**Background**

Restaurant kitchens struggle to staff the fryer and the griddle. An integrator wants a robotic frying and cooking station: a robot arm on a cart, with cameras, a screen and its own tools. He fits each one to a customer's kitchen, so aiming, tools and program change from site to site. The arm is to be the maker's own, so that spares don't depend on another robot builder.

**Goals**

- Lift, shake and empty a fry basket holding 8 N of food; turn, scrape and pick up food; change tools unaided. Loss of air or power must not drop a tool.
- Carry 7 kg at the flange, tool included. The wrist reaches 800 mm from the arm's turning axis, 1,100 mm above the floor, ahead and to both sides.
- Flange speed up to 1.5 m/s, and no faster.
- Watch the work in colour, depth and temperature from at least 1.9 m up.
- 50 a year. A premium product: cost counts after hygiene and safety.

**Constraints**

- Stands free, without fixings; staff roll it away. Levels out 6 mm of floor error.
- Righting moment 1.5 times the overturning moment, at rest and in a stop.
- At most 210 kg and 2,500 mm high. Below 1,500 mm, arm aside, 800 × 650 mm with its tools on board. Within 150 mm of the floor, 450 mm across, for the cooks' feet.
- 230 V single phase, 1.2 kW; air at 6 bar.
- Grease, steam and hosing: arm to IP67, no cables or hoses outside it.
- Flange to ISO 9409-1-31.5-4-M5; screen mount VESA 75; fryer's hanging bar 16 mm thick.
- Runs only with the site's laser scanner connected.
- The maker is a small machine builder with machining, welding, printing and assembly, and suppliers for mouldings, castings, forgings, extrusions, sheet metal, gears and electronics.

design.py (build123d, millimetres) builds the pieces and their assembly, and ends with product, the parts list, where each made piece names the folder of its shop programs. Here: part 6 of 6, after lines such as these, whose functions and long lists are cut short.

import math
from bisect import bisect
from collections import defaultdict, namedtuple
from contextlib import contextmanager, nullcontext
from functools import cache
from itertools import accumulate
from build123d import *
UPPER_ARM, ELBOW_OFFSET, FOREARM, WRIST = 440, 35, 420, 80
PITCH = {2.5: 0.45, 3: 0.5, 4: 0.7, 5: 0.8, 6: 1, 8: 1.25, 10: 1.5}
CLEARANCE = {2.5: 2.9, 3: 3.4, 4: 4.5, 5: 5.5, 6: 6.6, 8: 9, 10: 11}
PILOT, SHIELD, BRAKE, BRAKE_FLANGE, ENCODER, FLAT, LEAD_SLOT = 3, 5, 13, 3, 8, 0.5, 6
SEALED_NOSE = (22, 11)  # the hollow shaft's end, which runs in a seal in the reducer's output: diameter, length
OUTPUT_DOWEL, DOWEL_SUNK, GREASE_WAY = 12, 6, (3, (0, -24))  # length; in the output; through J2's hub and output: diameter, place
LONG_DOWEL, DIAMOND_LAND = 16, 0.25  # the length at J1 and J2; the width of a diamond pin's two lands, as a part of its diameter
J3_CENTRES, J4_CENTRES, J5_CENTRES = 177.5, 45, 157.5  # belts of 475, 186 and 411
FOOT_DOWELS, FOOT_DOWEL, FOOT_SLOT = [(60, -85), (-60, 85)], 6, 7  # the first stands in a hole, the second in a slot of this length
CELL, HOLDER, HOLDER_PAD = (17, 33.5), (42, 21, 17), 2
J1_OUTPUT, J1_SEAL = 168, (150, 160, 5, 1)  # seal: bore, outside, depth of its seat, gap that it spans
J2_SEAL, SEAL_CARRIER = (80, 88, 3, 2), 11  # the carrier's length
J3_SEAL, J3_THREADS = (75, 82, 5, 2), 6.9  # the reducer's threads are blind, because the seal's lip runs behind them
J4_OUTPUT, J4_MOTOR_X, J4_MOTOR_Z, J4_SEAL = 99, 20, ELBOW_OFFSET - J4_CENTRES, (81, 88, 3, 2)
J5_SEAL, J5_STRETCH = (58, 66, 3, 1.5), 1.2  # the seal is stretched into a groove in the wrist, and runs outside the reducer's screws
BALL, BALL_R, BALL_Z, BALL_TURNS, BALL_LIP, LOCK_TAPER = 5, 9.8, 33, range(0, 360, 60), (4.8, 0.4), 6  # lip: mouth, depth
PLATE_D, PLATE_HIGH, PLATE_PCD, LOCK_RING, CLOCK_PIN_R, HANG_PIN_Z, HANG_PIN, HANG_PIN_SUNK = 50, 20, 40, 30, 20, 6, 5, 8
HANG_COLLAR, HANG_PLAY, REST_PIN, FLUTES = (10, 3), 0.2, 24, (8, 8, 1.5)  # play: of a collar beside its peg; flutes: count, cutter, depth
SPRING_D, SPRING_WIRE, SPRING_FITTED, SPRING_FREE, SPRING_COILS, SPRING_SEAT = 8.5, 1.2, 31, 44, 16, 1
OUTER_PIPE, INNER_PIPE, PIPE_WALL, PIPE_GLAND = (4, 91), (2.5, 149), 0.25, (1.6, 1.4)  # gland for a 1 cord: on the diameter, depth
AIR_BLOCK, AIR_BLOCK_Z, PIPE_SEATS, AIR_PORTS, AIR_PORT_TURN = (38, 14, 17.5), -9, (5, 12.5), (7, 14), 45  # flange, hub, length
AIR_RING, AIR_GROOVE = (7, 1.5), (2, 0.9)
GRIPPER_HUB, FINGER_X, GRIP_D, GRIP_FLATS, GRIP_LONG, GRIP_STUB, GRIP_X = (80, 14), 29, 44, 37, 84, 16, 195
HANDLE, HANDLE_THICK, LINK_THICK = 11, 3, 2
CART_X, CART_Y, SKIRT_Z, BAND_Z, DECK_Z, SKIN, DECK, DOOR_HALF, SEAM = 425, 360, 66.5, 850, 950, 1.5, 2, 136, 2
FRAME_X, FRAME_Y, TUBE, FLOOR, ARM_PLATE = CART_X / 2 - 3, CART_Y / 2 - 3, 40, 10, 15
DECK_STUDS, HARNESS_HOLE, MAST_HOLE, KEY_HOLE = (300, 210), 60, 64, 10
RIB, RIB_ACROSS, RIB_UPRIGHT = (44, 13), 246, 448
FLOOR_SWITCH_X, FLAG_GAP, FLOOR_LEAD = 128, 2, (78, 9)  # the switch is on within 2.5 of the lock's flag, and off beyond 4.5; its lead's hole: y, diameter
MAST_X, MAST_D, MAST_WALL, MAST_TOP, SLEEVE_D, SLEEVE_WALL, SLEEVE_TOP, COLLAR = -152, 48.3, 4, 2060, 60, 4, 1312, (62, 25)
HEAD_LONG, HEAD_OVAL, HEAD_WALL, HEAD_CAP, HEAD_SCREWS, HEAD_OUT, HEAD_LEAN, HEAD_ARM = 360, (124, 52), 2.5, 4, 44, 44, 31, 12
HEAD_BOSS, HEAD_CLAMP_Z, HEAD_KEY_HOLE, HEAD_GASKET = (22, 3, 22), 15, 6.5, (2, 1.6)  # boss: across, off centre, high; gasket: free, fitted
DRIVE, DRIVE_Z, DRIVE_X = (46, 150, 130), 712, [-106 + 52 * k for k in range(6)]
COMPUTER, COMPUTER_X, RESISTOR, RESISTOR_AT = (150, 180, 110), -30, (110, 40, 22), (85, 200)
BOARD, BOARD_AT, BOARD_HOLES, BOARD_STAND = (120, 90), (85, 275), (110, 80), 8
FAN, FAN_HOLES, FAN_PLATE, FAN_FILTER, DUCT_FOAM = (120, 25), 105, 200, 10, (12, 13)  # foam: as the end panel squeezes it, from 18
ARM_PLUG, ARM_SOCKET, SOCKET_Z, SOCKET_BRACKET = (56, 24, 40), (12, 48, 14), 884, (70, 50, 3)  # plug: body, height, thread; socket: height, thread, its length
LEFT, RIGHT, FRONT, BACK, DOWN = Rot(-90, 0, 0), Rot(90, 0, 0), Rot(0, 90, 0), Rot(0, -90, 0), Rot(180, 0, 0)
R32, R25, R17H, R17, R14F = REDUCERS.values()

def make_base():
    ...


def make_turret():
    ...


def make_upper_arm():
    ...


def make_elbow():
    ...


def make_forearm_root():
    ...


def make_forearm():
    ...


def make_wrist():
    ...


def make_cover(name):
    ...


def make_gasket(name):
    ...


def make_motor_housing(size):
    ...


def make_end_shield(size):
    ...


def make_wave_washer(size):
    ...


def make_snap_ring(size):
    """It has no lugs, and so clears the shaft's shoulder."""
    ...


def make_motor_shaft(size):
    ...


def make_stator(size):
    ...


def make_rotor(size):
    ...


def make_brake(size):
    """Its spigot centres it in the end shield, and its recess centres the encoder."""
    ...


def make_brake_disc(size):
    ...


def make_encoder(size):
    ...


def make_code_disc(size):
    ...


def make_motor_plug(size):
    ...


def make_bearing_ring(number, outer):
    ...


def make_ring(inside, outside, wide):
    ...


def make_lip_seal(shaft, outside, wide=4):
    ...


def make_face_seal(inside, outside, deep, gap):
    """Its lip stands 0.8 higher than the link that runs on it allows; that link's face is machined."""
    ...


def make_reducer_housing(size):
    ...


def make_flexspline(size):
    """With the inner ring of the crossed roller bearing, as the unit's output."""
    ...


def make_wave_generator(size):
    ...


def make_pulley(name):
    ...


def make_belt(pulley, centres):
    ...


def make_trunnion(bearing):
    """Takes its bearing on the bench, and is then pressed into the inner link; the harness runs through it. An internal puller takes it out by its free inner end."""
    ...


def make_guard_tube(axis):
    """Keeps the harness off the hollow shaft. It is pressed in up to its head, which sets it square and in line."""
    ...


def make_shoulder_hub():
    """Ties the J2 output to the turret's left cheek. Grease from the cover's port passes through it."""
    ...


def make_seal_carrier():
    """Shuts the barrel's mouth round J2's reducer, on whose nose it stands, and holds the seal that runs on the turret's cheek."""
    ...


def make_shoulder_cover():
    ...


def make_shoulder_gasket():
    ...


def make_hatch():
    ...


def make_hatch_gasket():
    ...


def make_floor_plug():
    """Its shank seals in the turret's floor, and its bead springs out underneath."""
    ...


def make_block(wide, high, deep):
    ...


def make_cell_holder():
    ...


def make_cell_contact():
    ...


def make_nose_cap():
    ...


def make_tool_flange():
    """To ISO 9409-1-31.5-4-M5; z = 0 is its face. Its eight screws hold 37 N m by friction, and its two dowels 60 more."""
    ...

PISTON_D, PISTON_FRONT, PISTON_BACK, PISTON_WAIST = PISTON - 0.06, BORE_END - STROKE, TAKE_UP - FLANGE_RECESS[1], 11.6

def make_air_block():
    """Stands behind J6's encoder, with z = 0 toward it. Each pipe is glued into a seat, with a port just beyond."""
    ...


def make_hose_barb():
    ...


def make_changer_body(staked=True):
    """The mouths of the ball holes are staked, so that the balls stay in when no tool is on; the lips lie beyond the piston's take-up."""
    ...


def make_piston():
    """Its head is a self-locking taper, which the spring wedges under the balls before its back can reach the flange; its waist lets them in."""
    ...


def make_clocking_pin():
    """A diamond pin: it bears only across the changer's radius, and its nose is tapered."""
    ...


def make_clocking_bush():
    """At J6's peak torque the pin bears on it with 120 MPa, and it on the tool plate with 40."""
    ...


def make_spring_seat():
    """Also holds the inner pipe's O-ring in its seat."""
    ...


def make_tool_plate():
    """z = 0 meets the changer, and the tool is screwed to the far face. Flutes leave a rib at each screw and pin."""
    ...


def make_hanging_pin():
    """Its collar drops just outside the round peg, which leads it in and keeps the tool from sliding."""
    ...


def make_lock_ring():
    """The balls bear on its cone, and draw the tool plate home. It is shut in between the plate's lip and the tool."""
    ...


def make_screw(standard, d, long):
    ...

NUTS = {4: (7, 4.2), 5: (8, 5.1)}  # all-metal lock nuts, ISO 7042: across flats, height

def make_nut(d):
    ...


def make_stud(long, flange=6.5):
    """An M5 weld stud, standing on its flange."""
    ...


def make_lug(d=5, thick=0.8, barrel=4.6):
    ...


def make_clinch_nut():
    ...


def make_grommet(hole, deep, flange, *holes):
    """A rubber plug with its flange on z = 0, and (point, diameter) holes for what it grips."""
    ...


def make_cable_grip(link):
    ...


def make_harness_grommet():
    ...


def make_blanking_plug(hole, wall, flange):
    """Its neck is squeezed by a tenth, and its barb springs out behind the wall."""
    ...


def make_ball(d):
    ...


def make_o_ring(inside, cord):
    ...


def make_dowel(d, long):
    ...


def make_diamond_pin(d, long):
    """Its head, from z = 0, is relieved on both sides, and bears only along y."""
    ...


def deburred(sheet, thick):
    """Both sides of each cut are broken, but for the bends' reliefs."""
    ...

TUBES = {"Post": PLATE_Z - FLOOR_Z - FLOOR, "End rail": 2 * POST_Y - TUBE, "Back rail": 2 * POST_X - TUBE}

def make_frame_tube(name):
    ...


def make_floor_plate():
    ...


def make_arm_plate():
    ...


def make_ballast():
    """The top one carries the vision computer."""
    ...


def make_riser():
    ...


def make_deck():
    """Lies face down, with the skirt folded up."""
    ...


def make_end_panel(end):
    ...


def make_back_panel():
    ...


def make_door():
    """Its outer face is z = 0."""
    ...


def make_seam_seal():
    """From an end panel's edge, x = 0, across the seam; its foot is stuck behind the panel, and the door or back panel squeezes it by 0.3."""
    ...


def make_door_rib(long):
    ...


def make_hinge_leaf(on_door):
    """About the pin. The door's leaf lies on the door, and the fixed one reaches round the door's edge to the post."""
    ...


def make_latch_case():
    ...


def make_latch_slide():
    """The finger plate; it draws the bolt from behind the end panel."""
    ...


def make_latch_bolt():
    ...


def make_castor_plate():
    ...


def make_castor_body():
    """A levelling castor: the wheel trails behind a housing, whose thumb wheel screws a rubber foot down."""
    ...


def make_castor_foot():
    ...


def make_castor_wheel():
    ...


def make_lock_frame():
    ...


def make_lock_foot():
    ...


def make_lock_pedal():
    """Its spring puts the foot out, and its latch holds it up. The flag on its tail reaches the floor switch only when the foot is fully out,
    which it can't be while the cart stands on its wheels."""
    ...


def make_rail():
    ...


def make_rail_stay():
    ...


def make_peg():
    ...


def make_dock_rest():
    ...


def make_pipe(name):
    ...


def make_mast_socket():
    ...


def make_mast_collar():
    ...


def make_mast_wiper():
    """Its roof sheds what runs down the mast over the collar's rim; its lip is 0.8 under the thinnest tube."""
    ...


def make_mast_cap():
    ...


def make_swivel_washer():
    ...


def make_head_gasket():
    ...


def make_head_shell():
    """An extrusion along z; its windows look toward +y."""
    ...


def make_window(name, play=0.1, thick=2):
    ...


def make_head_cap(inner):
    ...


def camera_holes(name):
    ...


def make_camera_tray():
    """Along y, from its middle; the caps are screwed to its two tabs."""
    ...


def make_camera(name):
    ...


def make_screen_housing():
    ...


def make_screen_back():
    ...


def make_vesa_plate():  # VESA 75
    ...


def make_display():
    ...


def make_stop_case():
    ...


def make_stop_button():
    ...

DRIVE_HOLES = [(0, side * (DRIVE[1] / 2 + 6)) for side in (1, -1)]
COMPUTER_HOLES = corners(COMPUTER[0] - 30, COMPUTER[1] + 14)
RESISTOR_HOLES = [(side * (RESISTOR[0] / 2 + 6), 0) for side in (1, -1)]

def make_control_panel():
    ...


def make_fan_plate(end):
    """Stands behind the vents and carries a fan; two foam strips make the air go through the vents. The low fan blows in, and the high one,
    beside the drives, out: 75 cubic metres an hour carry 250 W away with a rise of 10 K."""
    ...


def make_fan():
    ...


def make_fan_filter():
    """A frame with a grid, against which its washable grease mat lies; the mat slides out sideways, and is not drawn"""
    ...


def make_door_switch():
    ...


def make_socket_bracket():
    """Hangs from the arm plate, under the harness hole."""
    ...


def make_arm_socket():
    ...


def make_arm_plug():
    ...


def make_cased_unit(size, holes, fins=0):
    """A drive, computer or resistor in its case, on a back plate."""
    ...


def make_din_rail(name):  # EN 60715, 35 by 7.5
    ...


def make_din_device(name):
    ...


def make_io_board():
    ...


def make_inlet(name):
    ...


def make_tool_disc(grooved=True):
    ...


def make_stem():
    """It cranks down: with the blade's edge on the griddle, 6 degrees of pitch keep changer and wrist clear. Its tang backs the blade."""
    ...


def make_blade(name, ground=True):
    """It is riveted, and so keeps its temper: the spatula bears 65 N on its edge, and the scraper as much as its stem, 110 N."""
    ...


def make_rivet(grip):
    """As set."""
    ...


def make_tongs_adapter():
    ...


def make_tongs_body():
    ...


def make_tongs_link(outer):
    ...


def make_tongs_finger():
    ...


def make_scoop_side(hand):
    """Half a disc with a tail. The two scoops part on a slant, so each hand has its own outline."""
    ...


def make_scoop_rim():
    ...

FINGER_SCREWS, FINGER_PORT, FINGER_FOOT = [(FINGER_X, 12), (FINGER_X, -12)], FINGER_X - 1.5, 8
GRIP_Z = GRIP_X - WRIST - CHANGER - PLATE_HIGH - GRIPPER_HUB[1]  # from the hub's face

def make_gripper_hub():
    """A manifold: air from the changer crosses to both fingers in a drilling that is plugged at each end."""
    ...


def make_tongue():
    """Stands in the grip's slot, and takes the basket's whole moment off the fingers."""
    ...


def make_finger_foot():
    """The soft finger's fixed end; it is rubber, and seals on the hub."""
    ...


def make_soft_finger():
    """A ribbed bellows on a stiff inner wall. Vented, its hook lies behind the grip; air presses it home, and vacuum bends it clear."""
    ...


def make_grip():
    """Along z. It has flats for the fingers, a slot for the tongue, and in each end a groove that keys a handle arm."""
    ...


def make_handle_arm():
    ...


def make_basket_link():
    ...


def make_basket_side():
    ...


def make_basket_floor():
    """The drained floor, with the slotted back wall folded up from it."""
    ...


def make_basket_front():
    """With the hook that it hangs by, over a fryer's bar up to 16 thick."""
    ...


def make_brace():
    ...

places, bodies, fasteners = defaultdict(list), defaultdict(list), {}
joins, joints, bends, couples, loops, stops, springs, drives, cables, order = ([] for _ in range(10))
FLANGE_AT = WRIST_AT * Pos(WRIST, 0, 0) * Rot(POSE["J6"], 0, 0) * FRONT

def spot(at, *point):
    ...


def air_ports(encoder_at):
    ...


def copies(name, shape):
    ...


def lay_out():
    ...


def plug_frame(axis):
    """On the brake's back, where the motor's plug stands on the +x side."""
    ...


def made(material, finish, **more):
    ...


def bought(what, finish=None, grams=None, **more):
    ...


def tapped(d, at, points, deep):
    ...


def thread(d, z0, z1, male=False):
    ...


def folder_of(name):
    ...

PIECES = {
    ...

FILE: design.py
    "Screen stalk": made("stainless steel 304", "stainless steel"),
    "Mast socket": made("aluminium 6061-T6", "aluminium"),
    "Mast collar": made("stainless steel 304", "stainless steel"),
    "Mast wiper": bought("press-in rod wiper 48 x 56 x 4", "grey rubber", 4, material="rubber FKM"),
    "Mast cap": made("stainless steel 304", "stainless steel"),
    "Swivel washer": made("acetal (POM)", "white plastic"),
    "Head shell": made("aluminium 6063-T6", "dark grey anodised"),
    "Inner head cap": made("aluminium 6061-T6", "aluminium"),
    "Outer head cap": made("aluminium 6061-T6", "aluminium"),
    "Head gasket": made("rubber NBR", "dark grey rubber"),
    "Head plug": bought("blanking plug 6.5", "dark grey rubber", 0.2, material="silicone"),
    "Sealing washer M5": bought("NYLON M5"),
    "Clinch nut": bought("CLINCH M5"),
    "Camera tray": made("aluminium 5052-H32", "aluminium"),
    "Depth camera": bought("stereo depth camera 12 V 3 W, fed and read over one coax with MMCX socket",
        "black anodised", 75, threads=tapped(3, DOWN, camera_holes("Depth camera"), 6)),
    "Depth camera window": bought("glass window 16 x 80", "clear", 6, material="glass"),
    "Colour camera": bought("colour camera 12 V 2 W, fed and read over one coax with MMCX socket",
        "black anodised", 60, threads=tapped(3, DOWN, camera_holes("Colour camera"), 6)),
    "Colour camera window": bought("glass window 18", "clear", 2, material="glass"),
    "Thermal camera": bought("thermal camera 12 V 1 W, fed and read over one coax with MMCX socket",
        "black anodised", 30, threads=tapped(3, DOWN, camera_holes("Thermal camera"), 6)),
    "Thermal camera window": bought("germanium window 14", "dark grey", 2, material="glass"),
    "Screen plate": made("stainless steel 304", "stainless steel"),
    "Screen back": made("resin", "black plastic"),
    "Screen housing": made("resin", "black plastic"),
    "Touch display": bought("touch display 8.4 inch, 12 V 8 W", "#1c2233 plastic", 330),
    "Stop switch": bought("latching emergency stop switch 22 mm, two break contacts", "yellow plastic", 45, threads=thread(22, 0, -16, True)),
    "Stop button": bought("latching emergency stop switch 22 mm, two break contacts", "red plastic", 20),
    "Stop switch nut": bought("ring nut M22 x 1.5", "black plastic", 2, threads=thread(22, 0, 5)),
    # Fasteners
    "Washer M10": bought("ISO7089 M10"),
    "Lock nut M4": bought("all-metal lock nut ISO 7042 M4", "stainless steel", 0.9, threads=thread(4, 0, NUTS[4][1])),
    "Lock nut M5": bought("all-metal lock nut ISO 7042 M5", "stainless steel", 1.3, threads=thread(5, 0, NUTS[5][1])),
}

if __name__ == "__main__":
    lay_out()
    assembly = Compound(children=[
        *copies("Floor plate", make_floor_plate()),  # Floor plate
        *copies("Post", make_frame_tube("Post")),  # Post
        *copies("End rail", make_frame_tube("End rail")),  # End rail
        *copies("Back rail", make_frame_tube("Back rail")),  # Back rail
        *copies("Fan plate", make_fan_plate(-1)),  # Fan plate
        *copies("Outlet plate", make_fan_plate(1)),  # Outlet plate
        *copies("Control panel", make_control_panel()),  # Control panel
        *copies("Arm plate", make_arm_plate()),  # Arm plate
        *copies("Back panel", deburred(make_back_panel(), SKIN)),  # Back panel
        *copies("End panel", deburred(make_end_panel(-1), SKIN)),  # End panel
        *copies("Outlet panel", deburred(make_end_panel(1), SKIN)),  # Outlet panel
        *copies("Door", deburred(make_door(), SKIN)),  # Door
        *copies("Door rib", make_door_rib(RIB_UPRIGHT)),  # Door rib
        *copies("Hinge rib", make_door_rib(RIB_ACROSS)),  # Hinge rib
        *copies("Deck", deburred(make_deck(), DECK)),  # Deck
        *copies("Rail", make_rail()),  # Rail
        *copies("Rail stay", make_rail_stay()),  # Rail stay
        *copies("Dock peg", make_peg()),  # Dock peg
        *copies("Dock rest", make_dock_rest()),  # Dock rest
        *copies("Ballast", make_ballast()),  # Ballast
        *copies("Riser", make_riser()),  # Riser
        *copies("Deck stud", make_stud(25)),  # Deck stud
        *copies("Deck washer", make_ring(5.3, 15, 2)),  # Deck washer
        *copies("Harness grommet", make_harness_grommet()),  # Harness grommet
        *copies("Mast grommet", make_grommet(MAST_HOLE, DECK, 70, ((0, 0), SLEEVE_D - 0.6))),  # Mast grommet
        *copies("Skirt plug", make_blanking_plug(KEY_HOLE, DECK, 13)),  # Skirt plug
        *copies("Castor plate", make_castor_plate()),  # Castor plate
        *copies("Castor body", make_castor_body()),  # Castor body
        *copies("Castor foot", make_castor_foot()),  # Castor foot
        *copies("Castor wheel", make_castor_wheel()),  # Castor wheel
        *copies("Floor lock frame", make_lock_frame()),  # Floor lock frame
        *copies("Floor lock foot", make_lock_foot()),  # Floor lock foot
        *copies("Floor lock pedal", make_lock_pedal()),  # Floor lock pedal
        *copies("Latch case", make_latch_case()),  # Latch case
        *copies("Latch slide", make_latch_slide()),  # Latch slide
        *copies("Latch bolt", make_latch_bolt()),  # Latch bolt
        *copies("Seam seal", make_seam_seal()),  # Seam seal
        *copies("Hinge door leaf", make_hinge_leaf(True)),  # Hinge door leaf
        *copies("Hinge post leaf", make_hinge_leaf(False)),  # Hinge post leaf
        *copies("Fan", make_fan()),  # Fan
        *copies("Fan filter", make_fan_filter()),  # Fan filter
        *copies("Door switch", make_door_switch()),  # Door switch
        *copies("Floor switch", make_door_switch()),  # Floor switch
        *copies("Floor grommet", make_grommet(FLOOR_LEAD[1], FLOOR, 13, ((0, 0), 4))),  # Floor grommet
        *copies("Socket bracket", make_socket_bracket()),  # Socket bracket
        *copies("Arm socket", make_arm_socket()),  # Arm socket
        *copies("Arm socket nut", make_ring(ARM_SOCKET[1], ARM_PLUG[0], 5)),  # Arm socket nut
        *copies("Arm plug", make_arm_plug()),  # Arm plug
        *copies("Duct foam", make_block(TUBES["End rail"], *DUCT_FOAM)),  # Duct foam
        *copies("Earth stud", make_stud(10, 12)),  # Earth stud
        *copies("Earth lug", make_lug()),  # Earth lug
        *copies("Servo drive", make_cased_unit(DRIVE, DRIVE_HOLES, 14)),  # Servo drive
        *copies("Vision computer", make_cased_unit(COMPUTER, COMPUTER_HOLES, 12)),  # Vision computer
        *copies("Braking resistor", make_cased_unit(RESISTOR, RESISTOR_HOLES)),  # Braking resistor
        *copies("DIN rail", make_din_rail("DIN rail")),  # DIN rail
        *copies("Short DIN rail", make_din_rail("Short DIN rail")),  # Short DIN rail
        *copies("Breaker", make_din_device("Breaker")),  # Breaker
        *copies("Mains filter", make_din_device("Mains filter")),  # Mains filter
        *copies("Supply 24 V", make_din_device("Supply 24 V")),  # Supply 24 V
        *copies("Supply 12 V", make_din_device("Supply 12 V")),  # Supply 12 V
        *copies("First contactor", make_din_device("First contactor")),  # First contactor
        *copies("Second contactor", make_din_device("Second contactor")),  # Second contactor
        *copies("Safety relay", make_din_device("Safety relay")),  # Safety relay
        *copies("Motion computer", make_din_device("Motion computer")),  # Motion computer
        *copies("Network switch", make_din_device("Network switch")),  # Network switch
        *copies("Fuses 12 V", make_din_device("Fuses 12 V")),  # Fuses 12 V
        *copies("Fuses 24 V", make_din_device("Fuses 24 V")),  # Fuses 24 V
        *copies("Buffer", make_din_device("Buffer")),  # Buffer
        *copies("Valve block", make_din_device("Valve block")),  # Valve block
        *copies("Vacuum ejector", make_din_device("Vacuum ejector")),  # Vacuum ejector
        *copies("Tool regulator", make_din_device("Tool regulator")),  # Tool regulator
        *copies("Air regulator", make_din_device("Air regulator")),  # Air regulator
        *copies("Board spacer", make_ring(3.2, 6, BOARD_STAND)),  # Board spacer
        *copies("Output board", make_io_board()),  # Output board
        *copies("Mains inlet", make_inlet("Mains inlet")),  # Mains inlet
        *copies("Mains inlet nut", make_ring(20, 26, 5)),  # Mains inlet nut
        *copies("Air inlet", make_inlet("Air inlet")),  # Air inlet

        *copies("Air inlet nut", make_ring(14, 20, 5)),  # Air inlet nut
        *copies("Scanner socket", make_inlet("Scanner socket")),  # Scanner socket
        *copies("Scanner socket nut", make_ring(16, 22, 5)),  # Scanner socket nut
        *copies("Reset socket", make_inlet("Reset socket")),  # Reset socket
        *copies("Reset socket nut", make_ring(12, 17, 5)),  # Reset socket nut
        *copies("Base", make_base()),  # Base
        *copies("Turret", make_turret()),  # Turret
        *copies("Upper arm", make_upper_arm()),  # Upper arm
        *copies("Elbow", make_elbow()),  # Elbow
        *copies("Forearm root", make_forearm_root()),  # Forearm root
        *copies("Forearm", make_forearm()),  # Forearm
        *copies("Wrist", make_wrist()),  # Wrist
        *copies("Turret cover", make_cover("Turret cover")),  # Turret cover
        *copies("Turret cover gasket", make_gasket("Turret cover")),  # Turret cover gasket
        *copies("Fork cover", make_cover("Fork cover")),  # Fork cover
        *copies("Fork cover gasket", make_gasket("Fork cover")),  # Fork cover gasket
        *copies("Cable cover", make_cover("Cable cover")),  # Cable cover
        *copies("Cable cover gasket", make_gasket("Cable cover")),  # Cable cover gasket
        *copies("Elbow top cover", make_cover("Elbow top cover")),  # Elbow top cover
        *copies("Elbow top cover gasket", make_gasket("Elbow top cover")),  # Elbow top cover gasket
        *copies("Elbow back cover", make_cover("Elbow back cover")),  # Elbow back cover
        *copies("Elbow back cover gasket", make_gasket("Elbow back cover")),  # Elbow back cover gasket
        *copies("Forearm cover", make_cover("Forearm cover")),  # Forearm cover
        *copies("Forearm cover gasket", make_gasket("Forearm cover")),  # Forearm cover gasket
        *copies("Hatch", make_hatch()),  # Hatch
        *copies("Hatch gasket", make_hatch_gasket()),  # Hatch gasket
        *copies("Shoulder cover", make_shoulder_cover()),  # Shoulder cover
        *copies("Shoulder cover gasket", make_shoulder_gasket()),  # Shoulder cover gasket
        *copies("Nose cap", make_nose_cap()),  # Nose cap
        *copies("Floor plug", make_floor_plug()),  # Floor plug
        *copies("Sealing washer M4", make_ring(4.1, 8, 0.5)),  # Sealing washer M4
        *copies("Holder pad", make_block(*HOLDER[:2], HOLDER_PAD)),  # Holder pad
        *copies("Cell holder", make_cell_holder()),  # Cell holder
        *copies("Cell contact", make_cell_contact()),  # Cell contact
        *copies("Encoder cell", make_dowel(*CELL)),  # Encoder cell
        *copies("Motor housing 600 W", make_motor_housing("600 W")),  # Motor housing 600 W
        *copies("End shield 600 W", make_end_shield("600 W")),  # End shield 600 W
        *copies("Motor shaft 600 W", make_motor_shaft("600 W")),  # Motor shaft 600 W
        *copies("Stator 600 W", make_stator("600 W")),  # Stator 600 W
        *copies("Rotor 600 W", make_rotor("600 W")),  # Rotor 600 W
        *copies("Brake 600 W", make_brake("600 W")),  # Brake 600 W
        *copies("Brake disc 600 W", make_brake_disc("600 W")),  # Brake disc 600 W
        *copies("Encoder 600 W", make_encoder("600 W")),  # Encoder 600 W
        *copies("Code disc 600 W", make_code_disc("600 W")),  # Code disc 600 W
        *copies("Motor plug 600 W", make_motor_plug("600 W")),  # Motor plug 600 W
        *copies("Motor housing 400 W", make_motor_housing("400 W")),  # Motor housing 400 W
        *copies("End shield 400 W", make_end_shield("400 W")),  # End shield 400 W
        *copies("Motor shaft 400 W", make_motor_shaft("400 W")),  # Motor shaft 400 W
        *copies("Stator 400 W", make_stator("400 W")),  # Stator 400 W
        *copies("Rotor 400 W", make_rotor("400 W")),  # Rotor 400 W
        *copies("Brake 400 W", make_brake("400 W")),  # Brake 400 W
        *copies("Brake disc 400 W", make_brake_disc("400 W")),  # Brake disc 400 W
        *copies("Encoder 400 W", make_encoder("400 W")),  # Encoder 400 W
        *copies("Code disc 400 W", make_code_disc("400 W")),  # Code disc 400 W
        *copies("Motor plug 400 W", make_motor_plug("400 W")),  # Motor plug 400 W
        *copies("Motor housing 100 W", make_motor_housing("100 W")),  # Motor housing 100 W
        *copies("End shield 100 W", make_end_shield("100 W")),  # End shield 100 W
        *copies("Motor shaft 100 W", make_motor_shaft("100 W")),  # Motor shaft 100 W
        *copies("Stator 100 W", make_stator("100 W")),  # Stator 100 W
        *copies("Rotor 100 W", make_rotor("100 W")),  # Rotor 100 W
        *copies("Brake 100 W", make_brake("100 W")),  # Brake 100 W
        *copies("Brake disc 100 W", make_brake_disc("100 W")),  # Brake disc 100 W
        *copies("Encoder 100 W", make_encoder("100 W")),  # Encoder 100 W
        *copies("Code disc 100 W", make_code_disc("100 W")),  # Code disc 100 W
        *copies("Motor plug 100 W", make_motor_plug("100 W")),  # Motor plug 100 W
        *copies("Lead bush", make_ring(2.7, CLEARANCE[3] + 0.03, SHIELD + BRAKE_FLANGE)),  # Lead bush
        *copies("Wave washer 600 W", make_wave_washer("600 W")),  # Wave washer 600 W
        *copies("Wave washer 400 W", make_wave_washer("400 W")),  # Wave washer 400 W
        *copies("Wave washer 100 W", make_wave_washer("100 W")),  # Wave washer 100 W
        *copies("Snap ring 600 W", make_snap_ring("600 W")),  # Snap ring 600 W
        *copies("Snap ring 400 W", make_snap_ring("400 W")),  # Snap ring 400 W
        *copies("Snap ring 100 W", make_snap_ring("100 W")),  # Snap ring 100 W
        *copies("Motor earth lug", make_lug(3, 0.5, 2.4)),  # Motor earth lug
        *copies("Reducer housing 32", make_reducer_housing("32")),  # Reducer housing 32
        *copies("Flexspline 32", make_flexspline("32")),  # Flexspline 32
        *copies("Wave generator 32", make_wave_generator("32")),  # Wave generator 32
        *copies("Reducer housing 25", make_reducer_housing("25")),  # Reducer housing 25
        *copies("Flexspline 25", make_flexspline("25")),  # Flexspline 25
        *copies("Wave generator 25", make_wave_generator("25")),  # Wave generator 25
        *copies("Reducer housing 17 hollow", make_reducer_housing("17 hollow")),  # Reducer housing 17 hollow
        *copies("Flexspline 17 hollow", make_flexspline("17 hollow")),  # Flexspline 17 hollow
        *copies("Wave generator 17 hollow", make_wave_generator("17 hollow")),  # Wave generator 17 hollow
        *copies("Reducer housing 17", make_reducer_housing("17")),  # Reducer housing 17
        *copies("Flexspline 17", make_flexspline("17")),  # Flexspline 17
        *copies("Wave generator 17", make_wave_generator("17")),  # Wave generator 17
        *copies("Reducer housing 14 flange", make_reducer_housing("14 flange")),  # Reducer housing 14 flange
        *copies("Flexspline 14 flange", make_flexspline("14 flange")),  # Flexspline 14 flange
        *copies("Wave generator 14 flange", make_wave_generator("14 flange")),  # Wave generator 14 flange
        *copies("Outer ring 6800", make_bearing_ring(6800, True)),  # Outer ring 6800
        *copies("Inner ring 6800", make_bearing_ring(6800, False)),  # Inner ring 6800
        *copies("Outer ring 6901", make_bearing_ring(6901, True)),  # Outer ring 6901
        *copies("Inner ring 6901", make_bearing_ring(6901, False)),  # Inner ring 6901
        *copies("Outer ring 6805", make_bearing_ring(6805, True)),  # Outer ring 6805
        *copies("Inner ring 6805", make_bearing_ring(6805, False)),  # Inner ring 6805
        *copies("Outer ring 6808", make_bearing_ring(6808, True)),  # Outer ring 6808
        *copies("Inner ring 6808", make_bearing_ring(6808, False)),  # Inner ring 6808
        *copies("Elbow pulley", make_pulley("Elbow pulley")),  # Elbow pulley
        *copies("Wrist pulley", make_pulley("Wrist pulley")),  # Wrist pulley
        *copies("Hollow pulley", make_pulley("Hollow pulley")),  # Hollow pulley
        *copies("J3 belt", make_belt("Elbow pulley", J3_CENTRES)),  # J3 belt
        *copies("J4 belt", make_belt("Wrist pulley", J4_CENTRES)),  # J4 belt
        *copies("J5 belt", make_belt("Wrist pulley", J5_CENTRES)),  # J5 belt
        *copies("Trunnion 6808", make_trunnion(6808)),  # Trunnion 6808
        *copies("Trunnion 6805", make_trunnion(6805)),  # Trunnion 6805
        *copies("Shoulder hub", make_shoulder_hub()),  # Shoulder hub
        *copies("J1 guard tube", make_guard_tube("J1")),  # J1 guard tube
        *copies("J4 guard tube", make_guard_tube("J4")),  # J4 guard tube
        *copies("Turret cable grip", make_cable_grip("Turret")),  # Turret cable grip
        *copies("Upper arm cable grip", make_cable_grip("Upper arm")),  # Upper arm cable grip
        *copies("Forearm cable grip", make_cable_grip("Forearm")),  # Forearm cable grip
        *copies("Lip seal 24x32", make_lip_seal(R32.shaft, *R32.seal)),  # Lip seal 24x32
        *copies("Lip seal 22x32", make_lip_seal(SEALED_NOSE[0], R32.bore)),  # Lip seal 22x32
        *copies("Lip seal 8x14", make_lip_seal(R14F.shaft, *R14F.seal)),  # Lip seal 8x14
        *copies("Lip seal 40x48", make_lip_seal(40, 48)),  # Lip seal 40x48
        *copies("Lip seal 25x33", make_lip_seal(25, 33)),  # Lip seal 25x33
        *copies("Lip seal 40x50", make_lip_seal(40, 50)),  # Lip seal 40x50
        *copies("J1 face seal", make_face_seal(*J1_SEAL)),  # J1 face seal
        *copies("J2 face seal", make_face_seal(*J2_SEAL)),  # J2 face seal
        *copies("J3 face seal", make_face_seal(*J3_SEAL)),  # J3 face seal
        *copies("J4 face seal", make_face_seal(*J4_SEAL)),  # J4 face seal
        *copies("J5 face seal", make_face_seal(J5_SEAL[0] - J5_STRETCH, *J5_SEAL[1:])),  # J5 face seal
        *copies("Seal carrier", make_seal_carrier()),  # Seal carrier
        *copies("Tool flange", make_tool_flange()),  # Tool flange
        *copies("Changer body", make_changer_body()),  # Changer body
        *copies("Piston", make_piston()),  # Piston
        *copies("Lock spring", make_ring(SPRING_D - 2 * SPRING_WIRE, SPRING_D, SPRING_FITTED)),  # Lock spring
        *copies("Spring seat", make_spring_seat()),  # Spring seat
        *copies("Air block", make_air_block()),  # Air block
        *copies("Outer air pipe", make_pipe("Outer air pipe")),  # Outer air pipe
        *copies("Inner air pipe", make_pipe("Inner air pipe")),  # Inner air pipe
        *copies("Air block spacer", make_ring(2.7, 5, -AIR_BLOCK_Z - 2)),  # Air block spacer
        *copies("Hose barb", make_hose_barb()),  # Hose barb
        *copies("Outer pipe O-ring", make_o_ring(OUTER_PIPE[0], 1)),  # Outer pipe O-ring
        *copies("Inner pipe O-ring", make_o_ring(INNER_PIPE[0], 1)),  # Inner pipe O-ring
        *copies("Spigot O-ring", make_o_ring(18.5, 1)),  # Spigot O-ring
        *copies("Piston O-ring", make_o_ring(13.5, 1.5)),  # Piston O-ring
        *copies("Air O-ring", make_o_ring(*AIR_RING)),  # Air O-ring
        *copies("Lock ball", make_ball(BALL)),  # Lock ball
        *copies("Tool plate", make_tool_plate()),  # Tool plate
        *copies("Lock ring", make_lock_ring()),  # Lock ring
        *copies("Hanging pin", make_hanging_pin()),  # Hanging pin
        *copies("Rest pin", make_dowel(HANG_PIN, REST_PIN)),  # Rest pin
        *copies("Clocking pin", make_clocking_pin()),  # Clocking pin
        *copies("Clocking bush", make_clocking_bush()),  # Clocking bush
        *copies("Dowel 3x12", make_dowel(3, OUTPUT_DOWEL)),  # Dowel 3x12
        *copies("Dowel 4x12", make_dowel(4, OUTPUT_DOWEL)),  # Dowel 4x12
        *copies("Dowel 5x10", make_dowel(5, 10)),  # Dowel 5x10
        *copies("Dowel 5x16", make_dowel(5, LONG_DOWEL)),  # Dowel 5x16
        *copies("Dowel 6x12", make_dowel(6, OUTPUT_DOWEL)),  # Dowel 6x12
        *copies("Dowel 6x30", make_dowel(FOOT_DOWEL, 30)),  # Dowel 6x30
        *copies("Diamond pin 3x12", make_diamond_pin(3, OUTPUT_DOWEL)),  # Diamond pin 3x12
        *copies("Diamond pin 4x12", make_diamond_pin(4, OUTPUT_DOWEL)),  # Diamond pin 4x12
        *copies("Diamond pin 5x16", make_diamond_pin(5, LONG_DOWEL)),  # Diamond pin 5x16
        *copies("Diamond pin 6x12", make_diamond_pin(6, OUTPUT_DOWEL)),  # Diamond pin 6x12
        *copies("Gripper hub", make_gripper_hub()),  # Gripper hub
        *copies("Tongue", make_tongue()),  # Tongue
        *copies("Soft finger foot", make_finger_foot()),  # Soft finger foot
        *copies("Soft finger", make_soft_finger()),  # Soft finger
        *copies("Grip", make_grip()),  # Grip
        *copies("Basket floor", make_basket_floor()),  # Basket floor
        *copies("Basket front", make_basket_front()),  # Basket front
        *copies("Basket side", make_basket_side()),  # Basket side
        *copies("Handle arm", make_handle_arm()),  # Handle arm
        *copies("Basket link", make_basket_link()),  # Basket link
        *copies("Brace", make_brace()),  # Brace
        *copies("Tool disc", make_tool_disc()),  # Tool disc
        *copies("Stem", make_stem()),  # Stem
        *copies("Scoop rim", make_scoop_rim()),  # Scoop rim
        *copies("Spatula blade", make_blade("Spatula blade")),  # Spatula blade
        *copies("Scraper blade", make_blade("Scraper blade")),  # Scraper blade
        *copies("Rivet 4x7", make_rivet(7)),  # Rivet 4x7
        *copies("Rivet 4x7.5", make_rivet(7.5)),  # Rivet 4x7.5
        *copies("Right scoop side", make_scoop_side(1)),  # Right scoop side
        *copies("Left scoop side", make_scoop_side(-1)),  # Left scoop side
        *copies("Link spacer", make_ring(5.3, 10, HANDLE_THICK)),  # Link spacer
        *copies("Tongs adapter", make_tongs_adapter()),  # Tongs adapter
        *copies("Tongs body", make_tongs_body()),  # Tongs body
        *copies("Tongs outer link", make_tongs_link(True)),  # Tongs outer link
        *copies("Tongs inner link", make_tongs_link(False)),  # Tongs inner link
        *copies("Tongs finger", make_tongs_finger()),  # Tongs finger
        *copies("Mast sleeve", make_pipe("Mast sleeve")),  # Mast sleeve
        *copies("Mast", make_pipe("Mast")),  # Mast
        *copies("Mast core", make_pipe("Mast core")),  # Mast core
        *copies("Head swivel", make_pipe("Head swivel")),  # Head swivel
        *copies("Head arm", make_pipe("Head arm")),  # Head arm
        *copies("Screen stalk", make_pipe("Screen stalk")),  # Screen stalk
        *copies("Mast socket", make_mast_socket()),  # Mast socket
        *copies("Mast collar", make_mast_collar()),  # Mast collar
        *copies("Mast wiper", make_mast_wiper()),  # Mast wiper
        *copies("Mast cap", make_mast_cap()),  # Mast cap
        *copies("Swivel washer", make_swivel_washer()),  # Swivel washer
        *copies("Head shell", make_head_shell()),  # Head shell
        *copies("Inner head cap", make_head_cap(True)),  # Inner head cap
        *copies("Outer head cap", make_head_cap(False)),  # Outer head cap
        *copies("Head gasket", make_head_gasket()),  # Head gasket
        *copies("Head plug", make_blanking_plug(HEAD_KEY_HOLE, HEAD_WALL, 9)),  # Head plug
        *copies("Sealing washer M5", make_ring(5.3, 10, 1)),  # Sealing washer M5
        *copies("Clinch nut", make_clinch_nut()),  # Clinch nut
        *copies("Camera tray", make_camera_tray()),  # Camera tray
        *copies("Depth camera", make_camera("Depth camera")),  # Depth camera
        *copies("Depth camera window", make_window("Depth camera")),  # Depth camera window
        *copies("Colour camera", make_camera("Colour camera")),  # Colour camera
        *copies("Colour camera window", make_window("Colour camera")),  # Colour camera window
        *copies("Thermal camera", make_camera("Thermal camera")),  # Thermal camera
        *copies("Thermal camera window", make_window("Thermal camera")),  # Thermal camera window
        *copies("Screen plate", make_vesa_plate()),  # Screen plate
        *copies("Screen back", make_screen_back()),  # Screen back
        *copies("Screen housing", make_screen_housing()),  # Screen housing
        *copies("Touch display", make_display()),  # Touch display
        *copies("Stop switch", make_stop_case()),  # Stop switch
        *copies("Stop button", make_stop_button()),  # Stop button
        *copies("Stop switch nut", make_ring(22, 28, 5)),  # Stop switch nut
        *copies("Washer M10", make_ring(10.5, 20, 2)),  # Washer M10
        *copies("Lock nut M4", make_nut(4)),  # Lock nut M4
        *copies("Lock nut M5", make_nut(5)),  # Lock nut M5
        *copies("Set screw M3x4", make_screw("ISO4026", 3, 4)),  # Set screw M3x4
        *copies("Set screw M3x6", make_screw("ISO4026", 3, 6)),  # Set screw M3x6
        *copies("Set screw M4x4", make_screw("ISO4026", 4, 4)),  # Set screw M4x4
        *copies("Set screw M4x8", make_screw("ISO4026", 4, 8)),  # Set screw M4x8
        *copies("Set screw M5x6", make_screw("ISO4026", 5, 6)),  # Set screw M5x6
        *copies("Set screw M5x8", make_screw("ISO4026", 5, 8)),  # Set screw M5x8
        *copies("Set screw M6x6", make_screw("ISO4026", 6, 6)),  # Set screw M6x6
        *copies("Set screw M8x8", make_screw("ISO4026", 8, 8)),  # Set screw M8x8
        *copies("Set screw M8x10", make_screw("ISO4026", 8, 10)),  # Set screw M8x10
        *copies("Cap screw M2.5x6", make_screw("ISO4762", 2.5, 6)),  # Cap screw M2.5x6
        *copies("Cap screw M2.5x12", make_screw("ISO4762", 2.5, 12)),  # Cap screw M2.5x12
        *copies("Cap screw M2.5x16", make_screw("ISO4762", 2.5, 16)),  # Cap screw M2.5x16
        *copies("Cap screw M3x8", make_screw("ISO4762", 3, 8)),  # Cap screw M3x8
        *copies("Cap screw M3x10", make_screw("ISO4762", 3, 10)),  # Cap screw M3x10
        *copies("Cap screw M3x12", make_screw("ISO4762", 3, 12)),  # Cap screw M3x12
        *copies("Cap screw M3x14", make_screw("ISO4762", 3, 14)),  # Cap screw M3x14
        *copies("Cap screw M3x25", make_screw("ISO4762", 3, 25)),  # Cap screw M3x25
        *copies("Cap screw M4x10", make_screw("ISO4762", 4, 10)),  # Cap screw M4x10
        *copies("Cap screw M4x12", make_screw("ISO4762", 4, 12)),  # Cap screw M4x12
        *copies("Cap screw M4x16", make_screw("ISO4762", 4, 16)),  # Cap screw M4x16
        *copies("Cap screw M4x20", make_screw("ISO4762", 4, 20)),  # Cap screw M4x20
        *copies("Cap screw M4x25", make_screw("ISO4762", 4, 25)),  # Cap screw M4x25
        *copies("Cap screw M4x40", make_screw("ISO4762", 4, 40)),  # Cap screw M4x40
        *copies("Cap screw M5x16", make_screw("ISO4762", 5, 16)),  # Cap screw M5x16
        *copies("Cap screw M5x20", make_screw("ISO4762", 5, 20)),  # Cap screw M5x20
        *copies("Cap screw M6x20", make_screw("ISO4762", 6, 20)),  # Cap screw M6x20
        *copies("Cap screw M8x20", make_screw("ISO4762", 8, 20)),  # Cap screw M8x20
        *copies("Cap screw M10x40", make_screw("ISO4762", 10, 40)),  # Cap screw M10x40
        *copies("Cap screw M10x120", make_screw("ISO4762", 10, 120)),  # Cap screw M10x120
        *copies("Button screw M3x8", make_screw("ISO7380", 3, 8)),  # Button screw M3x8
        *copies("Button screw M4x6", make_screw("ISO7380", 4, 6)),  # Button screw M4x6
        *copies("Button screw M4x8", make_screw("ISO7380", 4, 8)),  # Button screw M4x8
        *copies("Button screw M4x12", make_screw("ISO7380", 4, 12)),  # Button screw M4x12
        *copies("Button screw M5x12", make_screw("ISO7380", 5, 12)),  # Button screw M5x12
        *copies("Button screw M5x14", make_screw("ISO7380", 5, 14)),  # Button screw M5x14
        *copies("Button screw M6x8", make_screw("ISO7380", 6, 8)),  # Button screw M6x8
        *copies("Button screw M6x10", make_screw("ISO7380", 6, 10)),  # Button screw M6x10
        *copies("Button screw M6x12", make_screw("ISO7380", 6, 12)),  # Button screw M6x12
        *copies("Tapping screw 2.9x13", make_screw("TAPPING", 2.9, 13)),  # Tapping screw 2.9x13
    ])

    lock_port, tool_port = (spot(at, 0, 0, 4) for at in air_ports(plug_frame("J6")))
    flows = [
        {"of": "air", "bar": 6, "in": lock_port, "out": spot(FLANGE_AT, 4.5, 0, PISTON_BACK), "bore": 1},
        {"of": "air", "bar": 1, "in": tool_port, "out": spot(FLANGE_AT, FINGER_PORT, 0, GRIP_X - WRIST - GRIP_Z - 1), "bore": 1},
    ]
    product = {
        "name": "Flippy kitchen robot",
        "yearly": 50,
        "pieces": {
            **{name: piece if "bought" in piece else {"folder": folder_of(name), **piece} for name, piece in PIECES.items()},
            **{name: bought(f"{standard} {'M' * (d in PITCH)}{d}x{long}") for name, (standard, d, long) in fasteners.items()},
        },
        "bodies": bodies,
        "joins": joins,
        "joints": joints,
        "bends": bends,
        "couples": couples,
        "loops": loops,
        "stops": stops,
        "springs": springs,
        "drives": drives,
        "cables": cables,
        "order": order,
        "tools": [{"on": "Tool flange-1", "at": spot(FLANGE_AT), "payload_kg": 7}],
        "show": [
            {"move": {"J1": 35, "J2": -12, "J3": -8, "J5": 20}, "seconds": 1.2},
            {"move": {"J1": 55, "J2": 22, "J3": -10, "J5": -12}, "seconds": 1.1},
            {"move": {"J2": 0, "J3": -14, "J5": 14}, "seconds": 0.9},
            {"move": {"J3": -8, "J5": 2}, "seconds": 0.4},
            {"move": {"J3": -14, "J5": 14}, "seconds": 0.4},
            {"move": {"J1": -45, "J2": 8, "J3": -20, "J4": 40, "J5": 0, "J6": 100}, "seconds": 1.7},
            {"move": {"J1": 0, "J2": 0, "J3": 0, "J4": 0, "J5": 0, "J6": 0}, "seconds": 1.2},
        ],
        "carries": [{"on": ["Basket floor-1"], "newtons": 8}],
        "spec": {"grams": 183000, "volts": 230, "watts": 1200, "mates": [["Tool flange-1", "PCD 31.5"], ["Screen plate-1", "VESA 75"]], "flows": flows},
    }
